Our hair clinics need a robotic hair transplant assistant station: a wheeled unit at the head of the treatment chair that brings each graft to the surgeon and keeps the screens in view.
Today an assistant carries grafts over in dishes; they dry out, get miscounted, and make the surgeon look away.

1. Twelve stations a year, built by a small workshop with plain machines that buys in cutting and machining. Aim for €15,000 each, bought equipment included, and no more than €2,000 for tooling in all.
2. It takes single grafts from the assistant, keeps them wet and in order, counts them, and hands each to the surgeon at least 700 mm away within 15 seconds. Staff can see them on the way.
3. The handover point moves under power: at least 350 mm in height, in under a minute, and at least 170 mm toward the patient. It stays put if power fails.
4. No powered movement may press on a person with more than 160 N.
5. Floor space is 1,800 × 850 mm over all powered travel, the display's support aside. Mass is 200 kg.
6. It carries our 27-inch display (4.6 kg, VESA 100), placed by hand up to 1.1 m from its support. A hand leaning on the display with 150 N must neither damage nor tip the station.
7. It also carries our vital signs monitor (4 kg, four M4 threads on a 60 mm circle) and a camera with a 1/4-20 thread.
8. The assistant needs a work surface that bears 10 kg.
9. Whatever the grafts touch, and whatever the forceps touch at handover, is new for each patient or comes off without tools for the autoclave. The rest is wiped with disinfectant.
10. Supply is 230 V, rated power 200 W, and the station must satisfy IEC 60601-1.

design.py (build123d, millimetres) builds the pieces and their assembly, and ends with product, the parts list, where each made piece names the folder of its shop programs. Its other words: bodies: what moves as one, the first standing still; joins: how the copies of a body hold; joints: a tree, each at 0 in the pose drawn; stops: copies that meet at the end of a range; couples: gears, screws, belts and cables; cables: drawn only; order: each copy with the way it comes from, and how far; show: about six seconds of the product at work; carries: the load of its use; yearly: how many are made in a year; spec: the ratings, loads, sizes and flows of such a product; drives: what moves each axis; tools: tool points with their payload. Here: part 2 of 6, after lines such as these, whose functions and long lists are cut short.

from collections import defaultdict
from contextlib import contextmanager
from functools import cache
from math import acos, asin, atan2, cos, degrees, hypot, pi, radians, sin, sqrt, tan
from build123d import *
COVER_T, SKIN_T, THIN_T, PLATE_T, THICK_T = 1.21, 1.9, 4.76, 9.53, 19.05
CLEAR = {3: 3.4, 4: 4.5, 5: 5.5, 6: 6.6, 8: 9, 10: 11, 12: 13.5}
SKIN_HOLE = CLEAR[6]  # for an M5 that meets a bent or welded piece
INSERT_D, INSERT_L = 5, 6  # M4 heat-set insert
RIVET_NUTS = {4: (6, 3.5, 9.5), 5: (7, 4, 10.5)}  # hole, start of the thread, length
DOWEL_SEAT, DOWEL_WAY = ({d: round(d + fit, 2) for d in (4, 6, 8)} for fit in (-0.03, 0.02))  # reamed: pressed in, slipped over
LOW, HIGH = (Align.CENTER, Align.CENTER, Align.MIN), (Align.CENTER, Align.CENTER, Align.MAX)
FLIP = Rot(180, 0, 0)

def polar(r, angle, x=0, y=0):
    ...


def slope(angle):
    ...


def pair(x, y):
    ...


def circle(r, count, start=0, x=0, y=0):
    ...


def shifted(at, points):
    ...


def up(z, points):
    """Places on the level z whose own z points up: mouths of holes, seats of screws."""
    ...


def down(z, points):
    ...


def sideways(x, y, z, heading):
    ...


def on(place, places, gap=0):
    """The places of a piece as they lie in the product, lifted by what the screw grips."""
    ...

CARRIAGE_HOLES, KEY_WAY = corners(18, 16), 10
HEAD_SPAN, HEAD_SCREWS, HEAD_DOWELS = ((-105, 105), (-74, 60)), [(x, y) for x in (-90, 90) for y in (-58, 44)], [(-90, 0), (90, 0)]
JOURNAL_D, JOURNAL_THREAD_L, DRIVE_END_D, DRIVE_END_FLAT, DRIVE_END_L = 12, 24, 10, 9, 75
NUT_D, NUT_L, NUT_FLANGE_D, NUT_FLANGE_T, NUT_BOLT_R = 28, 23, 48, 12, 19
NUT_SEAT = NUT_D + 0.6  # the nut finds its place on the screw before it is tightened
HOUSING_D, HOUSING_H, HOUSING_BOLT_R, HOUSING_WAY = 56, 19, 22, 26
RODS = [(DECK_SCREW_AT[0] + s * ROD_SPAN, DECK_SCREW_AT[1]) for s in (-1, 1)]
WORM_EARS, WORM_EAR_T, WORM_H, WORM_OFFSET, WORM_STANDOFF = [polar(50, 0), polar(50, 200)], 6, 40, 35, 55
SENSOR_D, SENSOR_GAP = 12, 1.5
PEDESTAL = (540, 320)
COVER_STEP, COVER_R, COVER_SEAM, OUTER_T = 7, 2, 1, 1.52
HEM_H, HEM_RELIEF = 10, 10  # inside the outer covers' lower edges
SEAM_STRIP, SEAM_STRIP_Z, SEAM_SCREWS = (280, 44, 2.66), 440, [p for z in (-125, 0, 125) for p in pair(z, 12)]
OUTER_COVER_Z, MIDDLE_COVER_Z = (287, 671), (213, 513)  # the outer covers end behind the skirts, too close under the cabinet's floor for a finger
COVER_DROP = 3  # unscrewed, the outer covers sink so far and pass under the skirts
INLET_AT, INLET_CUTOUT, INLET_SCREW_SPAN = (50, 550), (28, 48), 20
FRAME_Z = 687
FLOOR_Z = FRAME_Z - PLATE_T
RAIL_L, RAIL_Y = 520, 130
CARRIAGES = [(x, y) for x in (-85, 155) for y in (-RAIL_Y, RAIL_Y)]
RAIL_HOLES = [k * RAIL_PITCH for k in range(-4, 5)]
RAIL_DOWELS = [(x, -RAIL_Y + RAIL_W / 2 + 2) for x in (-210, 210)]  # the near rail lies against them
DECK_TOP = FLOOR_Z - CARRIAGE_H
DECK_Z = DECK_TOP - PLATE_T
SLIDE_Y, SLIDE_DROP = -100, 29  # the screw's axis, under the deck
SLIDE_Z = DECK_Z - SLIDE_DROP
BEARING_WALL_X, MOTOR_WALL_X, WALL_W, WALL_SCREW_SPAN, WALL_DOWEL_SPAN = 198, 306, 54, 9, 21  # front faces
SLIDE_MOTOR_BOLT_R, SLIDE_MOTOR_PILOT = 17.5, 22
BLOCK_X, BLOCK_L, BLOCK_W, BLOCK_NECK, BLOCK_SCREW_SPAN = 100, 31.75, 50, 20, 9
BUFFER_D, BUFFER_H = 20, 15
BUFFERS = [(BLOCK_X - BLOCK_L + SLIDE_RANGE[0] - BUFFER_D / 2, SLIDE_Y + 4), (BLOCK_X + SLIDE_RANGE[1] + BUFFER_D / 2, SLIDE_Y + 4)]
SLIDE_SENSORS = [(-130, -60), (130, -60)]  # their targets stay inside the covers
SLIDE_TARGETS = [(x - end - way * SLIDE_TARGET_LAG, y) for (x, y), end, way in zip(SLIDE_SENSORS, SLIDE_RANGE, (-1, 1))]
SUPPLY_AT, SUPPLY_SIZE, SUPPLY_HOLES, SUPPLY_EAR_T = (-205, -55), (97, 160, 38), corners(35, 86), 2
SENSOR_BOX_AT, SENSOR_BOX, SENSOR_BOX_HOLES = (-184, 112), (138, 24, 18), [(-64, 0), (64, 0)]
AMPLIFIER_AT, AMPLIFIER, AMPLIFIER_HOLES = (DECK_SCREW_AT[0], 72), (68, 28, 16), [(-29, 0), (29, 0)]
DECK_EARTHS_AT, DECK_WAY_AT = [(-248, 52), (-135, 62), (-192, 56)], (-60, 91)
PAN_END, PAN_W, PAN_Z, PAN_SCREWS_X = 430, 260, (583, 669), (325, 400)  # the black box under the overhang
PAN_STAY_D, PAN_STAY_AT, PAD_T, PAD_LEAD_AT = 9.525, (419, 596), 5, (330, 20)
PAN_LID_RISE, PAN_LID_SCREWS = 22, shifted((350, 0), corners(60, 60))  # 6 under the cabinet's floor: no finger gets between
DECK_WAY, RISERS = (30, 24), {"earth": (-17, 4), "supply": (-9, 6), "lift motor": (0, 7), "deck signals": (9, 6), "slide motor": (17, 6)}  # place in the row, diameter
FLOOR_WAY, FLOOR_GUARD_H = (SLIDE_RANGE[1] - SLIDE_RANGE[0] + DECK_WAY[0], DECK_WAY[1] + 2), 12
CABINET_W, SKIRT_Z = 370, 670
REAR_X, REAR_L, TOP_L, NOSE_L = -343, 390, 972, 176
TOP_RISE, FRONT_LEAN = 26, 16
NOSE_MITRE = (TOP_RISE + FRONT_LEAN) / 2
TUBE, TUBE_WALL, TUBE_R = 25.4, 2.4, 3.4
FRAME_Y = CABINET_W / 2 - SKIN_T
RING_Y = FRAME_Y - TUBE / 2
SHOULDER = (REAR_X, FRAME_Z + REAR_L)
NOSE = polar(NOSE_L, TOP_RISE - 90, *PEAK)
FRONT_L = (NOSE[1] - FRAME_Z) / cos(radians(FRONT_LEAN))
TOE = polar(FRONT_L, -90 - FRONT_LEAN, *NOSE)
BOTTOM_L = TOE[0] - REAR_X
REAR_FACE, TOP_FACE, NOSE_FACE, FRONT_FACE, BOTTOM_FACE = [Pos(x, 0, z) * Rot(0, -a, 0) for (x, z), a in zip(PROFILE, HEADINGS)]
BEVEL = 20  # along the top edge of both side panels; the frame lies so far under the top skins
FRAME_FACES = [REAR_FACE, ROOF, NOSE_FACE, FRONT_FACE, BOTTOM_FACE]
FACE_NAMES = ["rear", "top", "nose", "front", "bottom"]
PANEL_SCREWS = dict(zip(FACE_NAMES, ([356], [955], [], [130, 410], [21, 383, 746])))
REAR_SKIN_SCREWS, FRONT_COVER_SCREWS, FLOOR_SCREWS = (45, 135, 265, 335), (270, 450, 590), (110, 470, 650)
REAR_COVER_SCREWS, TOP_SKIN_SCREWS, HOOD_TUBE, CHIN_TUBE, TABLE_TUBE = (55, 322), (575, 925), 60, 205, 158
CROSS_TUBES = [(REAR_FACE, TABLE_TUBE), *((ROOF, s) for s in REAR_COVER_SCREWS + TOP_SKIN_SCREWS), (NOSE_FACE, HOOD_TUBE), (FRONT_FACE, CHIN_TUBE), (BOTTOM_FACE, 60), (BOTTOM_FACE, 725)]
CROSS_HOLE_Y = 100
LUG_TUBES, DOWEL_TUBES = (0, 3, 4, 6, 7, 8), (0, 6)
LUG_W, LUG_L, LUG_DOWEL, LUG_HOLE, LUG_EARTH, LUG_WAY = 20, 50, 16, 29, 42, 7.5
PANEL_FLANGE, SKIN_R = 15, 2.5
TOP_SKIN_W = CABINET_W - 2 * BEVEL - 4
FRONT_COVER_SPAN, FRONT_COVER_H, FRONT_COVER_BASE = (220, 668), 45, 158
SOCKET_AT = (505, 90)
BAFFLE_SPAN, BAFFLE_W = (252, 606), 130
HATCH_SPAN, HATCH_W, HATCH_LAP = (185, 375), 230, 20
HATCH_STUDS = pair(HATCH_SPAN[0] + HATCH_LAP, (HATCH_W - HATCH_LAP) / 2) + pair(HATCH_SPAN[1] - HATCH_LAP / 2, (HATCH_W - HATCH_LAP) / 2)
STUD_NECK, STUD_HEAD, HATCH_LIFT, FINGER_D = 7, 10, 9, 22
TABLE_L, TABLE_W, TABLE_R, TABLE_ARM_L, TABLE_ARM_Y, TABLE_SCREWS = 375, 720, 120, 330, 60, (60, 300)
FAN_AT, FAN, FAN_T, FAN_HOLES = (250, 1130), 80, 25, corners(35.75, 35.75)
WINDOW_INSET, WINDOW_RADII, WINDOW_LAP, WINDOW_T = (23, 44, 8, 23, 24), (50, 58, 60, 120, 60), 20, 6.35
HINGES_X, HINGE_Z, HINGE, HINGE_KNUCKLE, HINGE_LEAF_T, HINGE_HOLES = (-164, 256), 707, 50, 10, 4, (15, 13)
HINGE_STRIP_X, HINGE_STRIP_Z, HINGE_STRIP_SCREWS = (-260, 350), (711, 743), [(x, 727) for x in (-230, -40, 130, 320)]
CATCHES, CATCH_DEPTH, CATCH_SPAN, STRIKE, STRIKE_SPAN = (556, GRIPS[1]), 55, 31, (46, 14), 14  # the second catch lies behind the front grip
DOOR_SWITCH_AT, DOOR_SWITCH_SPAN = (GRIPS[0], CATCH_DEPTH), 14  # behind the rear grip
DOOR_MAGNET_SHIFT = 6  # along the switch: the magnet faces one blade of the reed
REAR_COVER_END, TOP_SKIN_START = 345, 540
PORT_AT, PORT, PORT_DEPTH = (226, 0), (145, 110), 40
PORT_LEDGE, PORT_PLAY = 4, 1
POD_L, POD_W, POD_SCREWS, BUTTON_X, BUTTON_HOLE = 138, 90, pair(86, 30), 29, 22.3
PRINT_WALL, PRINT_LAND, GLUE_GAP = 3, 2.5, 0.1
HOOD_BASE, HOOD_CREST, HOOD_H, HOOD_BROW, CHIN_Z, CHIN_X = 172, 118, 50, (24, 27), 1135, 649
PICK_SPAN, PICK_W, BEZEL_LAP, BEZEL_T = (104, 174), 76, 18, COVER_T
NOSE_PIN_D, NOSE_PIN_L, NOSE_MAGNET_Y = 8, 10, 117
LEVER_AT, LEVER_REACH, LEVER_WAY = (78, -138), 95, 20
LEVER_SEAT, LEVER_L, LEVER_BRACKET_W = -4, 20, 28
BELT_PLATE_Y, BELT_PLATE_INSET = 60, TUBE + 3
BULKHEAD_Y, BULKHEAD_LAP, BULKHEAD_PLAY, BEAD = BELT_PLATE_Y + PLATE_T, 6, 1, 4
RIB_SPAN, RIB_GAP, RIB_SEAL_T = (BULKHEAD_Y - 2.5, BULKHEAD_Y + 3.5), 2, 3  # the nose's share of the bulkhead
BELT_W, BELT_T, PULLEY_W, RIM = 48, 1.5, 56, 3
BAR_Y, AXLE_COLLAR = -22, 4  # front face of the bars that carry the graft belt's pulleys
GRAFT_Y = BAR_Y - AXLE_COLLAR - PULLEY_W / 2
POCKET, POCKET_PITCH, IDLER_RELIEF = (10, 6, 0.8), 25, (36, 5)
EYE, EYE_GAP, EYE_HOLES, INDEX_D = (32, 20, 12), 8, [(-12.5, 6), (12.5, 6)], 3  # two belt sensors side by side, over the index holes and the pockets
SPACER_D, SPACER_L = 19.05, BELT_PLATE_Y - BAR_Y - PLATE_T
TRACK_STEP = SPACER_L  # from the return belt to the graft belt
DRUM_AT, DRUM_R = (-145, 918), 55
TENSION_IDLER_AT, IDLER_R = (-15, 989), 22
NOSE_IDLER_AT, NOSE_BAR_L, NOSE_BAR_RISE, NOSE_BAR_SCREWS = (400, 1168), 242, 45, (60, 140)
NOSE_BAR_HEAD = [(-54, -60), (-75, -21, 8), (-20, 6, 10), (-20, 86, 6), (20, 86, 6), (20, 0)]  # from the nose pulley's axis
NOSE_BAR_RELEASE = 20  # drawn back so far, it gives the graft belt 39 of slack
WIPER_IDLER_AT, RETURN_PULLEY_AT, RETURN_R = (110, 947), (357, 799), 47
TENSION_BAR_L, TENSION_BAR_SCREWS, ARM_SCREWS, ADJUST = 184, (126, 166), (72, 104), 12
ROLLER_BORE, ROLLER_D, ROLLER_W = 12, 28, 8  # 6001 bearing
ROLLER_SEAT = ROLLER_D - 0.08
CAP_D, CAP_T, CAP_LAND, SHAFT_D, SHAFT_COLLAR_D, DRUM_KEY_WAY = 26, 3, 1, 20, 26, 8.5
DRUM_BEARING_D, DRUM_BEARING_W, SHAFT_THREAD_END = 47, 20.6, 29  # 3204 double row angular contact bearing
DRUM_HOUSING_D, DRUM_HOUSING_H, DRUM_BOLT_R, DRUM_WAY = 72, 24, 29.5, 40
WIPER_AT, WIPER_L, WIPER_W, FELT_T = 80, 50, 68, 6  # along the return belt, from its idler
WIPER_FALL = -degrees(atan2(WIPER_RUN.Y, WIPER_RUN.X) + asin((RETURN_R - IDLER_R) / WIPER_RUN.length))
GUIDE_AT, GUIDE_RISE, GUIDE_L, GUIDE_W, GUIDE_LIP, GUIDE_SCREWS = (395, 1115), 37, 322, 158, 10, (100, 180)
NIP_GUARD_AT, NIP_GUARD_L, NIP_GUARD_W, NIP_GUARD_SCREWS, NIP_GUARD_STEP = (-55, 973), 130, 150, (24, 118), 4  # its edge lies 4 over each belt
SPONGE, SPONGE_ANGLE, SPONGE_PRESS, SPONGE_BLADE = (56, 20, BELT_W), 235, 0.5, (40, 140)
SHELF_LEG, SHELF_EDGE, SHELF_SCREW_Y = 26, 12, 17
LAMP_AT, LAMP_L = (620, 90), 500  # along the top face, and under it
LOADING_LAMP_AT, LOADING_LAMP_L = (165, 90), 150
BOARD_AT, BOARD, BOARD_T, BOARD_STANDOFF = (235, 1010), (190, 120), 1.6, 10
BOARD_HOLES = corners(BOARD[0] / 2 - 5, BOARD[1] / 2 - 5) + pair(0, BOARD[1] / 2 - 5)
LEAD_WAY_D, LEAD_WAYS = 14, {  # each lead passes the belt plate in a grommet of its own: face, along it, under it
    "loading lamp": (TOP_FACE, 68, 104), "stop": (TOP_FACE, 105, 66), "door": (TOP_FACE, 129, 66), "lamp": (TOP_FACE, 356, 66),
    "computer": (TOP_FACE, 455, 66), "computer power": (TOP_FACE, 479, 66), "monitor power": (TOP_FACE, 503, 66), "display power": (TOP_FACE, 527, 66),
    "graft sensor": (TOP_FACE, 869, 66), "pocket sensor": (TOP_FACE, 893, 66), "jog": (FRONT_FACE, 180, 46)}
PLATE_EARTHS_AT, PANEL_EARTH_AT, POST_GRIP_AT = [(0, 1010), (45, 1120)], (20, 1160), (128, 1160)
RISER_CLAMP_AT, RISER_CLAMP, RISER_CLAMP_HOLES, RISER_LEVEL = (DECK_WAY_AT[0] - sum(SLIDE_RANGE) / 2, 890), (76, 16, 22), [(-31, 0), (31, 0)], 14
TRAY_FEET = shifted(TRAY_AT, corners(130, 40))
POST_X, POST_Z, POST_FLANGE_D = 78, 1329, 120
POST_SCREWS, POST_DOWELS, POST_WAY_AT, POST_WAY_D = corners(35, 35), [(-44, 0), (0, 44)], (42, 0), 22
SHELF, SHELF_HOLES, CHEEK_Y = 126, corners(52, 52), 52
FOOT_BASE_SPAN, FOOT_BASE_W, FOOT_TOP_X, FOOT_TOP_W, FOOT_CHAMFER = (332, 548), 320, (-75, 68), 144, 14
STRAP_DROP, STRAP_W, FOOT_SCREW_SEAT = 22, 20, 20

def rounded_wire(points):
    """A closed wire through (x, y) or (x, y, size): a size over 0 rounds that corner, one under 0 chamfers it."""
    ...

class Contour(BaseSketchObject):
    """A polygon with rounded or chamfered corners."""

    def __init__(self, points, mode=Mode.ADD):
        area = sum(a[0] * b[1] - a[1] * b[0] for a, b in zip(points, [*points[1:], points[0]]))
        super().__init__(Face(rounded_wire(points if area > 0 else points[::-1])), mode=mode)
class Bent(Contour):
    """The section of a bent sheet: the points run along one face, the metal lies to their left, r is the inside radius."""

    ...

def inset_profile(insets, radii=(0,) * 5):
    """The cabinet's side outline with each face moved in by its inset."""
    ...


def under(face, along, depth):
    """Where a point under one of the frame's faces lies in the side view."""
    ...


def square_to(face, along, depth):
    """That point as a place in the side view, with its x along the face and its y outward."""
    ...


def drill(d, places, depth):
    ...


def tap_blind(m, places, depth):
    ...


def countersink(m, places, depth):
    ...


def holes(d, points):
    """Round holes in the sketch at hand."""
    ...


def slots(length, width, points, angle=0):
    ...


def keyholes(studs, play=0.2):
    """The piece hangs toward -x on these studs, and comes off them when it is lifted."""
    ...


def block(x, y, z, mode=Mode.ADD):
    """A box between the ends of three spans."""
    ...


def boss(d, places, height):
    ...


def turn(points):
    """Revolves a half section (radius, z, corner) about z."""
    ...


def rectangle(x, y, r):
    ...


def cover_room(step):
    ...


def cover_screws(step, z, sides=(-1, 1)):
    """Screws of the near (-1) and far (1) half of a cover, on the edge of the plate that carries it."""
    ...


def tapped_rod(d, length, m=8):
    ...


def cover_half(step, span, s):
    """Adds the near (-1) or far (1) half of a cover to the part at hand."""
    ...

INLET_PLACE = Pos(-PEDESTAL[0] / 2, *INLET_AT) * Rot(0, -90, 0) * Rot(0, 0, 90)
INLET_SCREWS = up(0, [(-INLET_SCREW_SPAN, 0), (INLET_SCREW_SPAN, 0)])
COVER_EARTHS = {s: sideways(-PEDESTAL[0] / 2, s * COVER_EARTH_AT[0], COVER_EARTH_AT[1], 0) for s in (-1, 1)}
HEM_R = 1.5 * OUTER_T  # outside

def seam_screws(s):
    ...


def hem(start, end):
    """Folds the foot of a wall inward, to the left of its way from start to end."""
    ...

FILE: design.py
def outer_cover(s):
    low, (x, y), seam = OUTER_COVER_Z[0], (s * v / 2 for v in PEDESTAL), s * COVER_SEAM / 2
    with BuildPart() as part:
        cover_half(0, OUTER_COVER_Z, s)
        split(bisect_by=Plane.XY.offset(HEM_R), keep=Keep.TOP)
        hem((x, seam), (x, y - s * HEM_RELIEF))
        hem((x - s * HEM_RELIEF, y), (s * HEM_RELIEF - x, y))
        hem((-x, y - s * HEM_RELIEF), (-x, seam))
        drill(SKIN_HOLE, on(Pos(), cover_screws(0, DECK_Z + PLATE_T / 2 - low, [s]), OUTER_T), OUTER_T)
        drill(CLEAR[5], on(Pos(0, 0, -low), seam_screws(s)), OUTER_T)
        drill(5, [Pos(0, 0, -low) * COVER_EARTHS[s] * FLIP], OUTER_T)
        block((PEDESTAL[0] / 2 - 5, PEDESTAL[0] / 2), (-PAN_W / 2, PAN_W / 2), (PAN_Z[0] + 2 - low, DECK_TOP + COVER_DROP - low), Mode.SUBTRACT)
        if s > 0:
            with Locations(Pos(0, 0, -low) * INLET_PLACE):
                Box(*INLET_CUTOUT, 2 * OUTER_T, align=HIGH, mode=Mode.SUBTRACT)
            drill(4.2, on(Pos(0, 0, -low) * INLET_PLACE, INLET_SCREWS), OUTER_T)
    return part.part


def make_near_cover():
    return outer_cover(-1)


def make_far_cover():
    return outer_cover(1)


def make_seam_strip():
    """Backs a seam of the outer covers, and ties their halves into one tube."""
    with BuildPart() as part:
        with BuildSketch():
            RectangleRounded(*SEAM_STRIP[:2], 3)
            holes(4, SEAM_SCREWS)
        extrude(amount=SEAM_STRIP[2])
    return part.part


# ================================================================ deck and slide
TONGUE_W = PAN_W - 2 * SKIN_T
WALL_SCREWS, WALL_DOWELS = ([(x - PLATE_T / 2, SLIDE_Y + s * apart) for x in (BEARING_WALL_X, MOTOR_WALL_X) for s in (-1, 1)] for apart in (WALL_SCREW_SPAN, WALL_DOWEL_SPAN))
PAN_SCREWS = [sideways(x, s * TONGUE_W / 2, DECK_Z + PLATE_T / 2, 90 * s) for s in (-1, 1) for x in PAN_SCREWS_X]
PAN_STAY_SCREWS = [sideways(PAN_STAY_AT[0], s * TONGUE_W / 2, PAN_STAY_AT[1], 90 * s) for s in (-1, 1)]


def make_deck():
    x, y = (v / 2 for v in cover_room(0))
    end, slot = PAN_END - SKIN_T - 3, (BUFFERS[0][0] + BUFFER_D / 2 - 2, BUFFERS[1][0] - BUFFER_D / 2 + 2)
    with BuildPart() as part:
        with BuildSketch():
            half = [(-x, y, 5), (x, y, 5), (x, TONGUE_W / 2), (end, TONGUE_W / 2, 3)]
            Contour(half + [(p[0], -p[1], *p[2:]) for p in half[::-1]])
            with Locations((sum(slot) / 2, SLIDE_Y)):
                RectangleRounded(slot[1] - slot[0], BLOCK_NECK + 4, 2, mode=Mode.SUBTRACT)
            slots(*DECK_WAY, [DECK_WAY_AT])
            holes(5, [(at, s * RAIL_Y) for at in RAIL_HOLES for s in (-1, 1)] + BUFFERS + PAN_LID_SCREWS + DECK_EARTHS_AT)
            holes(4, shifted(SENSOR_BOX_AT, SENSOR_BOX_HOLES) + shifted(SUPPLY_AT, SUPPLY_HOLES) + shifted(AMPLIFIER_AT, AMPLIFIER_HOLES))
            holes(DOWEL_SEAT[4], RAIL_DOWELS)
            holes(DOWEL_WAY[4], WALL_DOWELS)
            holes(DOWEL_WAY[6], HEAD_DOWELS)
            holes(SENSOR_D, SLIDE_SENSORS)
        extrude(amount=PLATE_T)
        countersink(10, up(PLATE_T, HEAD_SCREWS), PLATE_T)
        countersink(8, up(PLATE_T, RODS), PLATE_T)
        countersink(5, up(PLATE_T, WALL_SCREWS), PLATE_T)
        tap_blind(5, cover_screws(0, PLATE_T / 2) + on(Pos(0, 0, -DECK_Z), PAN_SCREWS), 10)
    return part.part


def wall_edge(apart):
    return [sideways(s * apart, SLIDE_DROP, PLATE_T / 2, 90) for s in (-1, 1)]


def slide_wall(below, *drillings):
    """Hangs under the deck on two dowels; its top edge and the bore round the slide screw's axis are cut together."""
    with BuildPart() as part:
        with BuildSketch():
            Contour([(-WALL_W / 2, SLIDE_DROP), (-WALL_W / 2, -below, 8), (WALL_W / 2, -below, 8), (WALL_W / 2, SLIDE_DROP)])
            for d, points in drillings:
                holes(d, points)
        extrude(amount=PLATE_T)
        tap_blind(5, wall_edge(WALL_SCREW_SPAN), 12)
        drill(DOWEL_SEAT[4], wall_edge(WALL_DOWEL_SPAN), 7)
    return part.part


MOTOR_SEAT = SLIDE_MOTOR_PILOT + 0.04


def make_bearing_wall():
    return slide_wall(HOUSING_D / 2, (HOUSING_WAY, [(0, 0)]), (5, circle(HOUSING_BOLT_R, 4)), (DOWEL_SEAT[4], circle(HOUSING_BOLT_R, 2, -45)))


def make_motor_wall():
    return slide_wall(23, (MOTOR_SEAT, [(0, 0)]), (CLEAR[4], circle(SLIDE_MOTOR_BOLT_R, 4)))


BLOCK_TOP = FLOOR_Z - SLIDE_Z
BLOCK_SCREWS = [sideways(0, BLOCK_TOP, BLOCK_L / 2 + s * BLOCK_SCREW_SPAN, 90) for s in (-1, 1)]
BLOCK_DOWEL = sideways(0, BLOCK_TOP, BLOCK_L / 2, 90)


def make_nut_block():
    """Carries the slide's nut under the deck, and reaches up through its slot to the cabinet's floor."""
    half = [(BLOCK_W / 2, -BLOCK_W / 2, 8), (BLOCK_W / 2, 20, 5), (BLOCK_NECK / 2, 20, 8), (BLOCK_NECK / 2, BLOCK_TOP, 0)]
    with BuildPart() as part:
        with BuildSketch():
            Contour(half + [(-x, y, r) for x, y, r in half[::-1]])
            holes(NUT_SEAT, [(0, 0)])
        extrude(amount=BLOCK_L)
        tap_blind(5, up(BLOCK_L, circle(NUT_BOLT_R, 3, 90)), 12)
        tap_blind(6, BLOCK_SCREWS, 14)
        drill(DOWEL_SEAT[4], [BLOCK_DOWEL], 7)
    return part.part


def make_motor_pan():
    start, relief, height = PEDESTAL[0] / 2 + 0.5, SKIN_T + SKIN_R, PAN_Z[1] - PAN_Z[0]
    with BuildPart() as part:
        with BuildSketch(Plane.YZ.offset(start)):
            Bent([(-PAN_W / 2, height), (-PAN_W / 2, 0), (PAN_W / 2, 0), (PAN_W / 2, height)], SKIN_T, SKIN_R)
        extrude(amount=PAN_END - relief - start)
        with BuildSketch(Plane.XZ):
            Bent([(PAN_END - 20, 0), (PAN_END, 0), (PAN_END, height)], SKIN_T, SKIN_R)
        extrude(amount=PAN_W / 2 - relief, both=True)
        drill(SKIN_HOLE, on(Pos(0, 0, -PAN_Z[0]), PAN_SCREWS + PAN_STAY_SCREWS, SKIN_T), SKIN_T)
        drill(10, up(SKIN_T, [PAD_LEAD_AT]), SKIN_T)
    return part.part


def make_pan_stay():
    return tapped_rod(PAN_STAY_D, TONGUE_W, 5)


def make_pan_lid():
    """Lies over the walls of the pan, which the cabinet uncovers as it slides back."""
    with BuildPart() as part:
        with BuildSketch():
            Contour(span(PEDESTAL[0] / 2 + 1, PAN_END, PAN_W, 3))
            holes(CLEAR[5], PAN_LID_SCREWS)
        extrude(amount=SKIN_T)
    return part.part


# ================================================================ cabinet frame
FLOOR_DOWELS, FLOOR_TO_CROSS = (pair(under(face, s, 0)[0], CROSS_HOLE_Y) for face, s in CROSS_TUBES[-2:])  # the dowels enter the front cross tube's two holes
FLOOR_TO_FRAME = [p for s in FLOOR_SCREWS for p in pair(under(BOTTOM_FACE, s, 0)[0], RING_Y)] + FLOOR_TO_CROSS
FLOOR_TO_CARRIAGES = [p for at in CARRIAGES for p in shifted(at, CARRIAGE_HOLES)]
FLOOR_TO_BLOCK = [(BLOCK_X - BLOCK_L / 2 + s * BLOCK_SCREW_SPAN, SLIDE_Y) for s in (-1, 1)]


def make_floor_plate():
    toe = TOE[0] - 4
    with BuildPart() as part:
        with BuildSketch():
            half = [(REAR_X, FRAME_Y, 3), (toe, FRAME_Y, 3), (toe, FRONT_COVER_BASE - 6, 3), (toe + 38, FRONT_COVER_BASE - 44, 3)]
            Contour(half + [(x, -y, r) for x, y, r in half[::-1]])
            slots(*FLOOR_WAY, [(RISER_CLAMP_AT[0], DECK_WAY_AT[1])])
            holes(CLEAR[5], FLOOR_TO_CARRIAGES)
            holes(SKIN_HOLE, FLOOR_TO_FRAME)
            holes(CLEAR[6], FLOOR_TO_BLOCK)
            holes(DOWEL_WAY[4], [(BLOCK_X - BLOCK_L / 2, SLIDE_Y)])
            holes(DOWEL_SEAT[6], FLOOR_DOWELS)
            holes(8, SLIDE_TARGETS)
            holes(5, TRAY_FEET)
        extrude(amount=PLATE_T)
    return part.part


# Each frame tube lies under its face: start and end along that face, and how far each cut leans, in degrees.
TUBE_CUTS = {
    "rear": (TUBE, 0, REAR_L - BEVEL / cos(radians(TOP_RISE)) - SKIN_R, -TOP_RISE),  # ends under the panel's bend
    "top": (TUBE / cos(radians(TOP_RISE)) - BEVEL * slope(TOP_RISE), TOP_RISE, TOP_L, 0),
    "nose": (BEVEL + TUBE, 0, NOSE_L, NOSE_MITRE),
    "front": (0, -NOSE_MITRE, FRONT_L - TUBE / cos(radians(FRONT_LEAN)), -FRONT_LEAN),
    "bottom": (0, FRONT_LEAN, BOTTOM_L, 0),
    "cross": (TUBE / 2 - RING_Y, 0, RING_Y - TUBE / 2, 0),
    "table": (0, 0, TABLE_ARM_L, 0),
}
HINGE_SCREWS_X = [x + s * HINGE_HOLES[0] for x in HINGES_X for s in (-1, 1)]
HINGE_NUTS = [sideways(TOE[0] - x, -TUBE / 2, FRAME_Z - HINGE_Z + HINGE_HOLES[1], -90) for x in HINGE_SCREWS_X]


def across(stations, s=1):
    return [sideways(at, s * TUBE / 2, -TUBE / 2, s * 90) for at in stations]


def outward(stations):
    return up(0, [(at, 0) for at in stations])


def frame_tube(name, through=(), outer=(), hinges=(), d=RIVET_NUTS[5][0]):
    """Square tube, drilled for rivet nuts; the holes across go through both walls, so that one piece serves both sides."""
    start, start_lean, end, end_lean = TUBE_CUTS[name]
    with BuildPart() as part:
        with BuildSketch(Plane.YZ.offset(start - TUBE)):
            with Locations((0, -TUBE / 2)):
                RectangleRounded(TUBE, TUBE, TUBE_R)
                RectangleRounded(TUBE - 2 * TUBE_WALL, TUBE - 2 * TUBE_WALL, TUBE_R - TUBE_WALL, mode=Mode.SUBTRACT)
        extrude(amount=end - start + 2 * TUBE)
        split(bisect_by=Plane((start, 0, 0), z_dir=(1, 0, -slope(start_lean))), keep=Keep.TOP)
        split(bisect_by=Plane((end, 0, 0), z_dir=(1, 0, -slope(end_lean))), keep=Keep.BOTTOM)
        for size, places, depth in ((d, through, TUBE), (d, outer, TUBE / 2), (RIVET_NUTS[4][0], hinges, TUBE / 2)):
            if places:
                drill(size, places, depth)
    return part.part


def make_rear_tube():
    return frame_tube("rear", across(PANEL_SCREWS["rear"]), outward(REAR_SKIN_SCREWS))


def make_top_tube():
    return frame_tube("top", across(PANEL_SCREWS["top"]))


def make_nose_tube():
    return frame_tube("nose")


def make_front_tube():
    return frame_tube("front", across(PANEL_SCREWS["front"]) + outward(FRONT_COVER_SCREWS))


def make_bottom_tube():
    return frame_tube("bottom", across(PANEL_SCREWS["bottom"]), outward(FLOOR_SCREWS), HINGE_NUTS)


CROSS_HOLES = outward((-CROSS_HOLE_Y, CROSS_HOLE_Y))


def make_cross_tube():
    return frame_tube("cross", outer=CROSS_HOLES)


def make_nose_rung():
    """A plain cross tube, which the hood's magnets hold on to."""
    return frame_tube("cross")


def make_table_arm():
    return frame_tube("table", outer=outward(TABLE_SCREWS))


def make_plate_lug():
    with BuildPart() as part:
        with BuildSketch():
            Contour([(-LUG_W / 2, 0), (-LUG_W / 2, -LUG_L, 5), (LUG_W / 2, -LUG_L, 5), (LUG_W / 2, 0)])
            holes(DOWEL_SEAT[8], [(0, -LUG_DOWEL)])
            holes(6, [(0, -LUG_HOLE)])
            holes(5, [(0, -LUG_EARTH)])
        extrude(amount=PLATE_T)
    return part.part


def make_lever_bracket():
    """Holds the jog switch on the frame, so that the nose comes off without a lead."""
    with BuildPart() as part:
        with BuildSketch():
            half, root = LEVER_BRACKET_W / 2, TUBE - FRAME_Y - LEVER_AT[1]
            Contour([(-half, root), (half, root), (half, half, 6), (-half, half, 6)])
            holes(12.4, [(0, 0)])
        extrude(amount=THIN_T)
    return part.part


LUG_POINTS = [under(*CROSS_TUBES[k], TUBE + LUG_HOLE) for k in LUG_TUBES]
PLATE_DOWELS = [under(*CROSS_TUBES[k], TUBE + LUG_DOWEL) for k in DOWEL_TUBES]


def plate_outline(grow=0):
    return inset_profile([BELT_PLATE_INSET - grow + BEVEL * (name == "top") for name in FACE_NAMES], [8 + grow] * 5)


def bay_outline(inset):
    """The cabinet's section inside floor, skins and front cover; under the nose it follows the frame."""
    crest = inset - FRONT_COVER_H
    toe = inset_profile([inset, inset, 0, crest, inset])[4]
    return [*inset_profile([inset, inset, 0, 0, inset])[:4], *(under(FRONT_FACE, FRONT_COVER_SPAN[0], depth) for depth in (0, crest)), toe]


CROSS_SECTIONS = [square_to(face, s, TUBE / 2) for face, s in CROSS_TUBES]


def make_bulkhead():
    """Welded into the frame, it closes the gap round the belt plate, which lies on its inner edge"""
    with BuildPart() as part:
        with BuildSketch():
            Contour(bay_outline(BULKHEAD_PLAY))
            Contour(plate_outline(-BULKHEAD_LAP), Mode.SUBTRACT)
            with Locations(*(square_to(*CROSS_TUBES[k], TUBE + LUG_DOWEL + 2) for k in LUG_TUBES)):
                RectangleRounded(LUG_W, 2 * (LUG_DOWEL + 2), 5)
            with Locations(*CROSS_SECTIONS):
                Rectangle(TUBE + 0.3, TUBE + 0.3, mode=Mode.SUBTRACT)
            holes(CLEAR[8], PLATE_DOWELS)
            holes(LUG_WAY, LUG_POINTS)
        extrude(amount=COVER_T)
    return part.part


def make_bulkhead_seal():
    """A bead of sealant along floor and skins, round the cross tubes and round the belt plate"""
    with BuildPart() as part:
        with BuildSketch():
            Contour(bay_outline(0))
            Contour(bay_outline(BULKHEAD_PLAY + BEAD), Mode.SUBTRACT)
            Contour(plate_outline(BEAD))
            with Locations(*CROSS_SECTIONS):
                Rectangle(TUBE + 2 * BEAD, TUBE + 2 * BEAD)
                RectangleRounded(TUBE, TUBE, TUBE_R, mode=Mode.SUBTRACT)
            Contour(plate_outline(), Mode.SUBTRACT)
            Contour(bay_outline(0), Mode.INTERSECT)
        extrude(amount=BEAD)
    return part.part


CHEEK_HEEL, CHEEK_TOP = under(TOP_FACE, REAR_COVER_END + 7, 3), (POST_X - SHELF / 2 + 4, POST_Z - PLATE_T)
CHEEK_RISE = degrees(atan2(CHEEK_TOP[1] - CHEEK_HEEL[1], CHEEK_TOP[0] - CHEEK_HEEL[0]))
STRAP = Pos(CHEEK_TOP[0], 0, CHEEK_TOP[1]) * Rot(0, -CHEEK_RISE, 0) * Pos(-STRAP_DROP, 0, 0)


def make_saddle_cheek():
    """Stands between two cross tubes and carries the post's shelf."""
    rear, front, top = REAR_COVER_SCREWS[1] + TUBE / 2, TOP_SKIN_SCREWS[0] - TUBE / 2, CHEEK_TOP[1]
    low = [under(TOP_FACE, s, depth) for s, depth in ((rear, 3), (rear, BEVEL + TUBE), (front, BEVEL + TUBE), (front, 3), (TOP_SKIN_START - 8, 3))]
    with BuildPart() as part:
        with BuildSketch():
            Contour([(x - POST_X, z - top) for x, z in [CHEEK_HEEL, *low, (low[-1][0], top), CHEEK_TOP]])
        extrude(amount=THIN_T)
    return part.part


def make_saddle_strap():
    """Ties the cheeks' rear edges, and takes the screw in the back of the post's foot."""
    with BuildPart() as part:
        with BuildSketch():
            RectangleRounded(STRAP_W, 2 * (CHEEK_Y + THIN_T), 2)
            holes(4, [(0, 0)])
        extrude(amount=THIN_T)
    return part.part


def make_post_shelf():
    with BuildPart() as part:
        with BuildSketch():
            RectangleRounded(SHELF, SHELF, 6)
            holes(8, POST_SCREWS)
            holes(DOWEL_SEAT[6], POST_DOWELS)
            holes(4, SHELF_HOLES)
            holes(POST_WAY_D, [POST_WAY_AT])
        extrude(amount=PLATE_T)
    return part.part


# ================================================================ conveyor
LEAD_POINTS = {name: under(*way) for name, way in LEAD_WAYS.items()}
SPACER_POINTS = [polar(s, 90, *TENSION_IDLER_AT) for s in TENSION_BAR_SCREWS] + [polar(s, NOSE_BAR_RISE, *NOSE_IDLER_AT) for s in NOSE_BAR_SCREWS]
PULLEY_ARM_PLACE = Pos(*WIPER_IDLER_AT) * Rot(0, 0, -90)
WORM_POINTS = shifted(RETURN_PULLEY_AT, [(x, -y) for x, y in WORM_EARS])
WIPER_PLACE = Pos(*polar(WIPER_AT, -WIPER_FALL, *polar(IDLER_R + BELT_T + FELT_T, 90 - WIPER_FALL, *WIPER_IDLER_AT))) * Rot(0, 0, -WIPER_FALL)
GUIDE_PLACE = Pos(*GUIDE_AT) * Rot(0, 0, GUIDE_RISE)
NIP_GUARD_PLACE = Pos(*NIP_GUARD_AT) * Rot(0, 0, 90)
SPONGE_PLACE = Pos(*polar(DRUM_R + BELT_T - SPONGE_PRESS + SPONGE[1] / 2, SPONGE_ANGLE, *DRUM_AT)) * Rot(0, 0, SPONGE_ANGLE - 90)
BLADE_PLACE = SPONGE_PLACE * Pos(-SPONGE_BLADE[0] / 2, -SKIN_T / 2)
LAMPS = {"Lamp": (square_to(TOP_FACE, *LAMP_AT), LAMP_L), "Loading lamp": (square_to(TOP_FACE, *LOADING_LAMP_AT), LOADING_LAMP_L)}
BAR_HEAD = Pos(NOSE_BAR_L, 0) * Rot(0, 0, -NOSE_BAR_RISE)  # upright on the nose pulley's axis, seen from the nose bar
EYE_PLACE = BAR_HEAD * Pos(0, DRUM_R + BELT_T + EYE_GAP + EYE[1] / 2)  # two pockets ahead of the pick point


def lamp_screws(length):
    return up(0, [(s * (length / 2 - 8), 0) for s in (-1, 1)])


def shelf_screws(length, stations=None):
    return up(0, [(s, SHELF_SCREW_Y) for s in stations or (SHELF_EDGE, length - SHELF_EDGE)])


SHELF_SCREWS = on(WIPER_PLACE, shelf_screws(WIPER_L)) + on(BLADE_PLACE, shelf_screws(SPONGE_BLADE[0]))
GUIDE_HOLES, NIP_GUARD_HOLES = on(GUIDE_PLACE, shelf_screws(GUIDE_L, GUIDE_SCREWS)), on(NIP_GUARD_PLACE, shelf_screws(NIP_GUARD_L, NIP_GUARD_SCREWS))
LAMP_SCREWS = [screw for place, length in LAMPS.values() for screw in on(place, lamp_screws(length))]

def make_belt_plate():
    (x0, z0), (x1, z1) = PLATE_DOWELS
    with BuildPart() as part:
        with BuildSketch():
            Contour(plate_outline())
            holes(LEAD_WAY_D, LEAD_POINTS.values())
            holes(LUG_WAY, LUG_POINTS)
            holes(DOWEL_WAY[8], PLATE_DOWELS[:1])
            slots(3, 8.2, PLATE_DOWELS[1:], degrees(atan2(z1 - z0, x1 - x0)))
            for at in (DRUM_AT, RETURN_PULLEY_AT):
                holes(DRUM_WAY, [at])
                holes(5, circle(DRUM_BOLT_R, 4, 45, *at))
                holes(DOWEL_SEAT[4], circle(DRUM_BOLT_R, 2, 0, *at))
            holes(5, WORM_POINTS + PLATE_EARTHS_AT)
            holes(CLEAR[8], SPACER_POINTS)
            holes(8, on(PULLEY_ARM_PLACE, up(0, [(s, 0) for s in ARM_SCREWS])))
            holes(4, SHELF_SCREWS + GUIDE_HOLES + NIP_GUARD_HOLES + LAMP_SCREWS)
            holes(4, shifted(POST_GRIP_AT, RISER_CLAMP_HOLES) + shifted(RISER_CLAMP_AT, RISER_CLAMP_HOLES))
            holes(3, shifted(BOARD_AT, BOARD_HOLES))
        extrude(amount=PLATE_T)
    return part.part


def track(r, z=0):
    """Outside of a flanged pulley, from z up."""
    return [(r + RIM, z, -0.5), (r + RIM, z + RIM), (r, z + RIM), (r, z + PULLEY_W - RIM), (r + RIM, z + PULLEY_W - RIM), (r + RIM, z + PULLEY_W, -0.5)]


DRUM_L, DRUM_THREAD_R = TRACK_STEP + PULLEY_W, 22


def keyed_wheel(outside, r, length):
    """A set screw in its middle bears on the shaft's flat."""
    bore, mouth = (SHAFT_D + 0.02) / 2, sideways(r + RIM, 0, length / 2, 0)
    with BuildPart() as part:
        turn([(bore, 0), *outside, (bore, length)])
        drill(DRUM_KEY_WAY, [mouth], r + RIM - DRUM_THREAD_R)
        with Locations(sideways(DRUM_THREAD_R, 0, length / 2, 180)):
            Cone(DRUM_KEY_WAY / 2, 0, DRUM_KEY_WAY / 2 * slope(31), align=LOW, mode=Mode.SUBTRACT)
        drill(6, [mouth], r + RIM)
    return part.part


def make_drum():
    """The return belt drives its far track, and its near track drives the graft belt."""
    return keyed_wheel([*track(DRUM_R)[:-1], *track(DRUM_R, TRACK_STEP)[1:]], DRUM_R, DRUM_L)


def make_return_pulley():
    """Sits on the motor's shaft, low in the front and away from the grafts."""
    return keyed_wheel(track(RETURN_R), RETURN_R, PULLEY_W)


SHAFT_NECK = 2 * PLATE_T + AXLE_COLLAR  # from the bearing to the wheel
SHAFT_DRIVE_FLAT = (WORM_STANDOFF - 5, DRIVE_END_L + 1)
SHAFT_FLAT_R, THREAD_RELIEF = SHAFT_D / 2 - 1, 2


def shaft_end(wheel_l):
    return -SHAFT_NECK - wheel_l + CAP_LAND + 0.5


def shaft_flat(wheel_l):
    return -SHAFT_NECK - wheel_l / 2 - 7, -SHAFT_NECK - wheel_l / 2 + 7


def wheel_shaft(wheel_l, driven):
    journal, collar, end, seat, tip = SHAFT_D / 2, SHAFT_COLLAR_D / 2, DRIVE_END_D / 2 - 0.01, DRUM_BEARING_W - 0.4, shaft_end(wheel_l)
    tail = [(end, SHAFT_THREAD_END), (end, DRIVE_END_L, -0.5), (0, DRIVE_END_L)] if driven else [(0, SHAFT_THREAD_END)]
    with BuildPart() as part:
        turn([(0, tip), (journal - 0.01, tip, -0.5), (journal - 0.01, -SHAFT_NECK), (collar, -SHAFT_NECK), (collar, 0), (journal, 0),
              (journal, seat - THREAD_RELIEF), (journal - 0.8, seat - THREAD_RELIEF), (journal - 0.8, seat), (journal, seat), (journal, SHAFT_THREAD_END, -0.7), *tail])
        tap_blind(6, [Pos(0, 0, tip) * FLIP], 16)
        block((SHAFT_FLAT_R, collar), (-collar, collar), shaft_flat(wheel_l), Mode.SUBTRACT)
        if driven:
            block((DRIVE_END_FLAT - DRIVE_END_D / 2, collar), (-collar, collar), SHAFT_DRIVE_FLAT, Mode.SUBTRACT)
    return part.part


def make_drum_shaft():
    return wheel_shaft(DRUM_L, False)


def make_drive_shaft():
    return wheel_shaft(PULLEY_W, True)


def pulley(r, relief=None):
    """Two 6001 bearings are pressed in against shoulders; a relief lets the grafts pass under an idler, which touches only the belt's edges."""
    outside, seat, waist = track(r), ROLLER_SEAT / 2, []
    if relief:
        start, end = (PULLEY_W - relief[0]) / 2, (PULLEY_W + relief[0]) / 2
        waist = [(r, start), (r - relief[1], start), (r - relief[1], end), (r, end)]
    with BuildPart() as part:
        turn([(seat, 0, -0.5), *outside[:3], *waist, *outside[3:], (seat, PULLEY_W, -0.5), (seat, PULLEY_W - ROLLER_W), (seat - 2, PULLEY_W - ROLLER_W), (seat - 2, ROLLER_W), (seat, ROLLER_W)])
    return part.part


def make_nose_pulley():
    return pulley(DRUM_R)


def make_idler():
    return pulley(IDLER_R, IDLER_RELIEF)


AXLE_L = AXLE_COLLAR + PULLEY_W + 0.3  # room for the acetal to grow


def make_axle():
    bore, journal = CLEAR[6] / 2, ROLLER_BORE / 2 - 0.01
    with BuildPart() as part:
        turn([(bore, 0), (12, 0, -0.5), (12, AXLE_COLLAR - 1), (8, AXLE_COLLAR - 1), (8, AXLE_COLLAR), (journal, AXLE_COLLAR), (journal, AXLE_L, -0.5), (bore, AXLE_L)])
    return part.part


def make_hub_cap():
    bore = CLEAR[6] / 2
    with BuildPart() as part:
        turn([(bore, 0), (8.5, 0), (8.5, CAP_LAND), (CAP_D / 2, CAP_LAND), (CAP_D / 2, CAP_T, -0.5), (bore, CAP_T)])
    return part.part


def carrier(length, width, axles, screws):
    """Flat bar with threads for axles, and slots that set the belt's tension."""
    with BuildPart() as part:
        with BuildSketch():
            Contour([(-width / 2, -width / 2, 12), (length, -width / 2, 12), (length, width / 2, 12), (-width / 2, width / 2, 12)])
            holes(6, [(s, 0) for s in axles])
            slots(ADJUST, CLEAR[8], [(s, 0) for s in screws])
        extrude(amount=PLATE_T)
    return part.part


def make_tension_bar():
    return carrier(TENSION_BAR_L, 50, [0], TENSION_BAR_SCREWS)


def make_nose_bar():
    """Two knobs clamp it. It is drawn back to change the graft belt, and pushed to its slots' ends to tension it; its head carries the belt sensors."""
    with BuildPart() as part:
        with BuildSketch():
            Contour(span(-20, NOSE_BAR_L + 14, 40, 12))
            with Locations(BAR_HEAD):
                Contour(NOSE_BAR_HEAD)
            holes(6, [(0, 0), (NOSE_BAR_L, 0)])
            holes(3, on(EYE_PLACE, up(0, EYE_HOLES)))
            slots(NOSE_BAR_RELEASE, CLEAR[8], [(s + (NOSE_BAR_RELEASE + CLEAR[8] - 8) / 2, 0) for s in NOSE_BAR_SCREWS])
        extrude(amount=PLATE_T)
    return part.part


def make_pulley_arm():
    return carrier(ARM_SCREWS[1] + 20, 36, [0], ARM_SCREWS)


def make_bar_spacer():
    return tapped_rod(SPACER_D, SPACER_L)


def shelf(length, width, lip=0, stations=None):
    """Adds an angle that stands out from the belt plate to the part at hand."""
    with BuildSketch(Plane.YZ) as section:
        Bent([(lip, width)] * (lip > 0) + [(0, width), (0, 0), (SHELF_LEG, 0)], SKIN_T, SKIN_R)
    extrude(section.sketch, length)
    drill(CLEAR[4], on(Pos(), shelf_screws(length, stations), SKIN_T), SKIN_T)


def make_wiper_bracket():
    """Its felt keeps the return belt dry, so that it grips."""
    with BuildPart() as part:
        shelf(WIPER_L, WIPER_W)
    return part.part


def make_sponge_bracket():
    with BuildPart() as part:
        shelf(*SPONGE_BLADE)
    return part.part


def make_nip_guard():
    """Stands between the hand that loads the drum and the tension idler; two thumb screws free it for a new belt and for the autoclave."""
    middle = PLATE_T + AXLE_COLLAR + PULLEY_W / 2
    with BuildPart() as part:
        shelf(NIP_GUARD_L, NIP_GUARD_W, stations=NIP_GUARD_SCREWS)
        block((0, NIP_GUARD_STEP), (0, SKIN_T), (middle - PULLEY_W / 2, middle + PULLEY_W / 2), Mode.SUBTRACT)
    return part.part


def make_wiper_felt():
    with BuildPart() as part:
        with BuildSketch():
            RectangleRounded(WIPER_L - 4, BELT_W, 3)
        extrude(amount=FELT_T)
    return part.part


def make_drip_guide():
    """A gutter from the chin's front wall, under all of the pick opening, down to over the drip tray; two thumb screws free it, and it is drawn out through the open nose for the autoclave."""
    with BuildPart() as part:
        shelf(GUIDE_L, GUIDE_W, GUIDE_LIP, GUIDE_SCREWS)
    return part.part


def make_front_baffle():
    with BuildPart() as part:
        with BuildSketch():
            Contour([(s, y, 4) for s, y in ((BAFFLE_SPAN[0], -10), (BAFFLE_SPAN[1], -10), (BAFFLE_SPAN[1], BAFFLE_W - 10), (BAFFLE_SPAN[0], BAFFLE_W - 10))])
            holes(SKIN_HOLE, [(s, 0) for s in FRONT_COVER_SCREWS])
            slots(50, 40, [(470, 75)])
        extrude(amount=SKIN_T)
    return part.part


def make_controller_board():
    with BuildPart() as part:
        with BuildSketch():
            Rectangle(*BOARD)
            holes(3.2, BOARD_HOLES)
        extrude(amount=BOARD_T)
    return part.part


# ================================================================ cabinet skins
PANEL_POINTS = [under(face, s, TUBE / 2) for face, name in zip(FRAME_FACES, FACE_NAMES) for s in PANEL_SCREWS[name]]
THUMB_POINT = under(FRONT_FACE, PANEL_SCREWS["front"][1], TUBE / 2)
DOOR_SWITCH_PLACE, CATCH_PLACES = square_to(TOP_FACE, *DOOR_SWITCH_AT), [square_to(TOP_FACE, s, CATCH_DEPTH) for s in CATCHES]
DOOR_MAGNET_PLACE = DOOR_SWITCH_PLACE * Pos(DOOR_MAGNET_SHIFT, 0)
DOOR_STUDS, CATCH_STUDS, STRIKE_SCREWS = (up(0, [(-x, 0), (x, 0)]) for x in (DOOR_SWITCH_SPAN, CATCH_SPAN, STRIKE_SPAN))


def side_panel(s):
    """Adds the near (-1) or far (1) panel to the part at hand: flat in the side view, its top edge bevelled and folded under the top skins."""
    with BuildSketch() as flat:
        Contour(inset_profile([-SKIN_T, BEVEL + SKIN_R, 0, -SKIN_T, SKIRT_Z - FRAME_Z], [3, 0, 0, 40, 6]))
        holes(SKIN_HOLE, PANEL_POINTS)
    extrude(flat.sketch, SKIN_T)
    outside, inward, heel = (SKIN_T if s < 0 else 0), s, -BEVEL * slope(TOP_RISE)
    leg = [(-BEVEL - SKIN_R - 5, outside), (-BEVEL, outside), (0, outside + inward * BEVEL), (0, outside + inward * (BEVEL + PANEL_FLANGE))]
    edge = Pos(*SHOULDER) * Rot(0, 0, TOP_RISE)
    with BuildSketch(Plane(edge * Plane.YZ.offset(heel).location)) as section:
        Bent(leg if s > 0 else leg[::-1], SKIN_T, SKIN_R)
    extrude(section.sketch, TOP_L - heel)
    start, end = SKIN_R, sqrt(2) * BEVEL - SKIN_R
    with BuildSketch(Plane(edge * Pos(0, -BEVEL, outside) * Rot(45 * inward, 0, 0))) as mitre:
        Contour([(heel, start), (0, end), (0, end + 2 * PANEL_FLANGE), (heel, end + 2 * PANEL_FLANGE)])
    extrude(mitre.sketch, PANEL_FLANGE, both=True, mode=Mode.SUBTRACT)


def make_near_panel():
    with BuildPart() as part:
        side_panel(-1)
        with BuildSketch():
            Contour(inset_profile([v + WINDOW_LAP for v in WINDOW_INSET], [r - WINDOW_LAP for r in WINDOW_RADII]))
            with Locations(*shifted((0, 4), HINGE_STRIP_SCREWS)):
                RectangleRounded(16, 24, 3)  # for the heads behind the hinge strip
            with Locations(*(place * Pos(0, -4) for place in CATCH_PLACES)):
                RectangleRounded(STRIKE[0] + 3, STRIKE[1] + 11, 3)
        extrude(amount=SKIN_T, mode=Mode.SUBTRACT)
        drill(CLEAR[5], up(SKIN_T, [(x, HINGE_Z - HINGE_HOLES[1]) for x in HINGE_SCREWS_X]), SKIN_T)
        drill(3, on(DOOR_SWITCH_PLACE, DOOR_STUDS, SKIN_T) + [stud for place in CATCH_PLACES for stud in on(place, CATCH_STUDS, SKIN_T)], SKIN_T)
    return part.part


def make_far_panel():
    with BuildPart() as part:
        side_panel(1)
        with BuildSketch():
            for k in range(-3, 4):
                with Locations((FAN_AT[0], FAN_AT[1] + 10 * k)):
                    SlotCenterToCenter(2 * sqrt(35**2 - (10 * k) ** 2), 6)
            with Locations((-120, 790)), GridLocations(110, 14, 3, 5):
                SlotCenterToCenter(80, 6)
        extrude(amount=SKIN_T, mode=Mode.SUBTRACT)
        drill(CLEAR[4], up(SKIN_T, shifted(FAN_AT, FAN_HOLES)), SKIN_T)
        drill(5, up(SKIN_T, [PANEL_EARTH_AT]), SKIN_T)
    return part.part


def span(start, end, width, r=2):
    return [(start, -width / 2, r), (end, -width / 2, r), (end, width / 2, r), (start, width / 2, r)]


REAR_SKIN_POINTS = [p for s in REAR_SKIN_SCREWS for p in pair(s, RING_Y)]


def make_rear_skin():
    """Grafts go from the table through its opening into the belt's pockets, which face it as they come up over the drum."""
    y, top, drop = FRAME_Y - 0.2, REAR_L - 3, BEVEL / cos(radians(TOP_RISE))
    half = [(FLOOR_Z - FRAME_Z, y, 2), (top - drop, y), (top, y - BEVEL)]  # flush with the floor, so that no lip closes on the pedestal
    with BuildPart() as part:
        with BuildSketch():
            Contour(half + [(p[0], -p[1], *p[2:]) for p in half[::-1]])
            Contour(rectangle((HATCH_SPAN[0] + HATCH_LAP, HATCH_SPAN[1] - HATCH_LAP), (HATCH_LAP - HATCH_W / 2, BELT_PLATE_Y), 8), Mode.SUBTRACT)
            with Locations(*pair(TABLE_TUBE, TABLE_ARM_Y)):
                RectangleRounded(TUBE + 8, TUBE + 8, 4, mode=Mode.SUBTRACT)
            holes(SKIN_HOLE, REAR_SKIN_POINTS)
            holes(5.4, HATCH_STUDS)
        extrude(amount=SKIN_T)
    return part.part


def make_rear_hatch():
    """Hangs on four keyholes, and is lifted off for loading."""
    with BuildPart() as part:
        with BuildSketch():
            Contour(span(*HATCH_SPAN, HATCH_W, 6))
            keyholes(HATCH_STUDS)
            holes(FINGER_D, [(HATCH_SPAN[1] - HATCH_LAP - FINGER_D, 0)])
        extrude(amount=SKIN_T)
    return part.part


FRONT_COVER_POINTS = [p for s in FRONT_COVER_SCREWS for p in pair(s, RING_Y)]


def make_front_cover():
    half = [(FRAME_Y - 0.2, 0), (FRONT_COVER_BASE, 0), (FRONT_COVER_BASE - FRONT_COVER_H, FRONT_COVER_H)]
    with BuildPart() as part:
        with BuildSketch(Plane.YZ.offset(FRONT_COVER_SPAN[0])):
            Bent([(-y, z) for y, z in half] + half[::-1], SKIN_T, SKIN_R)
        extrude(amount=FRONT_COVER_SPAN[1] - FRONT_COVER_SPAN[0])
        drill(SKIN_HOLE, up(SKIN_T, FRONT_COVER_POINTS), SKIN_T)
        drill(12.3, up(FRONT_COVER_H + SKIN_T, [SOCKET_AT]), SKIN_T)
    return part.part


TOP_SKIN_POINTS = [p for s in TOP_SKIN_SCREWS for p in pair(s, CROSS_HOLE_Y)]
REAR_COVER_POINTS = [p for s in REAR_COVER_SCREWS for p in pair(s, CROSS_HOLE_Y)]


def make_top_skin():
    with BuildPart() as part:
        with BuildSketch():
            Contour(span(TOP_SKIN_START, TOP_L - 0.5, TOP_SKIN_W))
            holes(SKIN_HOLE, TOP_SKIN_POINTS)
        extrude(amount=SKIN_T)
    return part.part


def make_loading_cover():
    """Its tongue roofs the far bay under the post's foot"""
    y, tongue, end = TOP_SKIN_W / 2, BULKHEAD_Y - BEAD - 1, TOP_SKIN_START - 0.5
    with BuildPart() as part:
        with BuildSketch():
            Contour([(0, -y, 2), (REAR_COVER_END, -y, 2), (REAR_COVER_END, tongue, 2), (end, tongue, 2), (end, y, 2), (0, y, 2)])
            with Locations(PORT_AT):
                RectangleRounded(*PORT, 6, mode=Mode.SUBTRACT)
            holes(SKIN_HOLE, REAR_COVER_POINTS)
            holes(CLEAR[4], POD_SCREWS)
            holes(24, [(26, 0)])
        extrude(amount=SKIN_T)
    return part.part


def make_port_liner():
    """A shaft down to the belt's loading stretch, with a ledge for its pane."""
    with BuildPart() as part:
        with BuildSketch():
            RectangleRounded(PORT[0] + 20, PORT[1] + 20, 8)
        extrude(amount=PRINT_WALL)
        with BuildSketch():
            RectangleRounded(PORT[0] + 2 * PRINT_WALL, PORT[1] + 2 * PRINT_WALL, 6 + PRINT_WALL)
        extrude(amount=PORT_DEPTH)
        with BuildSketch():
            RectangleRounded(*PORT, 6)
        extrude(amount=PORT_DEPTH - PRINT_WALL, mode=Mode.SUBTRACT)
        with BuildSketch():
            RectangleRounded(*(v - 2 * PORT_LEDGE for v in PORT), 6)
        extrude(amount=PORT_DEPTH, mode=Mode.SUBTRACT)
    return part.part


def make_port_pane():
    """The pockets are seen through it from above; lifted out, it lets the forceps in"""
    with BuildPart() as part:
        with BuildSketch():
            RectangleRounded(*(v - PORT_PLAY for v in PORT), 6)
            holes(FINGER_D, [(0, PORT[1] / 2 - FINGER_D)])
        extrude(amount=THIN_T)
    return part.part


POD_H = POD_L * sin(radians(TOP_RISE))
POD_FRAME = Pos(0, 0, -POD_H) * Rot(0, -TOP_RISE, 0)  # the cover's axes, seen from the pod's level top


def make_button_pod():
    length, land = POD_L * cos(radians(TOP_RISE)), PRINT_LAND * slope(TOP_RISE)
    with BuildPart() as part:
        with BuildSketch(Plane.XZ):
            Contour([(0, 0, 3), (0, land - POD_H), (PRINT_LAND, land - POD_H), (length - 4, -4 * slope(TOP_RISE)), (length - 4, 0)])
        extrude(amount=POD_W / 2, both=True)
        for end, depth in ((64, PRINT_WALL), (70, 27.6)):
            block((PRINT_WALL, end), (PRINT_WALL - POD_W / 2, POD_W / 2 - PRINT_WALL), (-POD_H, -depth), Mode.SUBTRACT)
        drill(BUTTON_HOLE, [Pos(BUTTON_X, 0, 0)], PRINT_WALL)
        drill(INSERT_D, on(POD_FRAME, down(0, POD_SCREWS)), INSERT_L + 2)
    return part.part


def foot_section(z, rear, front, width, plane=Plane.XY, back_corner=6):
    outline = [(x, y, back_corner if x == rear else r) for x, y, r in span(rear, front, width, 6)]
    return plane.offset(z).location * Face(rounded_wire(outline))


def make_post_foot():
    """The dark pyramid that hides the saddle; its origin is the post's seat."""
    origin = Pos(-POST_X, 0, -POST_Z)
    roof, wall, outer, inner = Plane(origin * TOP_FACE), PRINT_WALL + 1, -FOOT_CHAMFER, 2 - FOOT_CHAMFER
    with BuildPart() as part:
        loft([*(foot_section(z, *FOOT_BASE_SPAN, FOOT_BASE_W, roof, outer) for z in (SKIN_T, SKIN_T + PRINT_LAND)), foot_section(PRINT_WALL, *FOOT_TOP_X, FOOT_TOP_W, Plane.XY, outer)], ruled=True)
        loft([foot_section(SKIN_T, FOOT_BASE_SPAN[0] + wall, FOOT_BASE_SPAN[1] - wall, FOOT_BASE_W - 8 * wall, roof, inner),
              foot_section(0, FOOT_TOP_X[0] + wall, FOOT_TOP_X[1] - wall, FOOT_TOP_W - wall, Plane.XY, outer)], ruled=True, mode=Mode.SUBTRACT)
        drill(POST_FLANGE_D + 2, [Pos(0, 0, PRINT_WALL)], PRINT_WALL)
        drill(CLEAR[4], up(PRINT_WALL, SHELF_HOLES), PRINT_WALL)
        seat = origin * STRAP * Pos(0, 0, FOOT_SCREW_SEAT)
        boss(14, [seat * FLIP], FOOT_SCREW_SEAT - THIN_T)
        drill(9, [seat * Pos(0, 0, 5)], 5)
        drill(CLEAR[5], [seat], FOOT_SCREW_SEAT - THIN_T)
    return part.part


def hood_section(base, crest, wall=0):
    """The hood's trapezoid from a point on the frame to a point on its crest, both (x, z); with a wall, the room inside."""
    low, high = Vector(base[0], 0, base[1]), Vector(crest[0], 0, crest[1])
    way = (high - low).normalized()
    low_y, high_y = HOOD_BASE - 1.5 * wall, HOOD_CREST - 0.5 * wall
    high -= way * (1.1 * wall)
    half = [(low, low_y), (low + way * PRINT_LAND, low_y), (high, high_y)]
    return Face(Wire.make_polygon([p + Vector(0, y) for p, y in half] + [p - Vector(0, y) for p, y in half[::-1]]))


MITRE_CREST = (NOSE_L + HOOD_H * slope(NOSE_MITRE), HOOD_H)
MAGNET_D, MAGNET_T = 10, 3
BEZEL_SEAT, BEZEL_MAGNETS = HOOD_H - 1, [(sum(PICK_SPAN) / 2, GRAFT_Y + s * (PICK_W + BEZEL_LAP) / 2) for s in (-1, 1)]


def pick_outline(grow, r):
    return rectangle((PICK_SPAN[0] - grow, PICK_SPAN[1] + grow), (GRAFT_Y - PICK_W / 2 - grow, GRAFT_Y + PICK_W / 2 + grow), r)


def make_pick_bezel():
    """All that the forceps touch at the nose; it lifts off its magnets for the autoclave."""
    with BuildPart() as part:
        with BuildSketch():
            Contour(pick_outline(BEZEL_LAP, 8))
            Contour(pick_outline(-3, 6), Mode.SUBTRACT)
        extrude(amount=BEZEL_T)
    return part.part


HOOD_MAGNETS, CHIN_MAGNETS, CHIN_PINS = pair(HOOD_TUBE, CROSS_HOLE_Y), pair(CHIN_TUBE, NOSE_MAGNET_Y), pair(CHIN_TUBE, CROSS_HOLE_Y)


def nose_room(sections, face=Pos()):
    """Hollows the part at hand, but for the rib that carries the bulkhead on."""
    with BuildPart(mode=Mode.PRIVATE) as room:
        loft(sections, ruled=True)
        with Locations(face):
            block((-NOSE_L, 2 * NOSE_L), RIB_SPAN, (RIB_GAP, 3 * HOOD_H), Mode.SUBTRACT)
    add(room.part, mode=Mode.SUBTRACT)


def make_nose_hood():
    """In the axes of the nose face. The grafts are picked off the belt through its opening. Hood and chin pull off their pins and magnets as one shell, to be washed."""
    brow = ((HOOD_BROW[0], 0), (HOOD_BROW[0], HOOD_H))
    with BuildPart() as part:
        loft([hood_section((-SKIN_T, 0), (-SKIN_T, HOOD_BROW[1])), hood_section(*brow), hood_section((NOSE_L, 0), MITRE_CREST)], ruled=True)
        nose_room([hood_section((PRINT_WALL - SKIN_T, 0), (PRINT_WALL - SKIN_T, HOOD_BROW[1] + 1), PRINT_WALL), hood_section(*brow, PRINT_WALL), hood_section((NOSE_L, 0), MITRE_CREST, PRINT_WALL)])
        with Locations(*HOOD_MAGNETS):
            Cone(9, 17, HOOD_H - 1, align=LOW)
        drill(MAGNET_D + 0.3, down(0, HOOD_MAGNETS), MAGNET_T)
        boss(BEZEL_LAP - 2, down(BEZEL_SEAT, BEZEL_MAGNETS), 2 * MAGNET_T)
        for outline, depth in ((pick_outline(0, 6), 2 * PRINT_WALL), (pick_outline(BEZEL_LAP + 0.4, 8), HOOD_H - BEZEL_SEAT)):
            with BuildSketch(Plane.XY.offset(HOOD_H)):
                Contour(outline)
            extrude(amount=-depth, mode=Mode.SUBTRACT)
        drill(MAGNET_D + 0.3, up(BEZEL_SEAT, BEZEL_MAGNETS), MAGNET_T)
    return part.part


CHIN_PLACE = Pos(NOSE[0], 0, CHIN_Z)
CHIN_FRAME = CHIN_PLACE.inverse() * FRONT_FACE
LEVER_PLACE = Pos(*LEVER_AT, LEVER_SEAT)
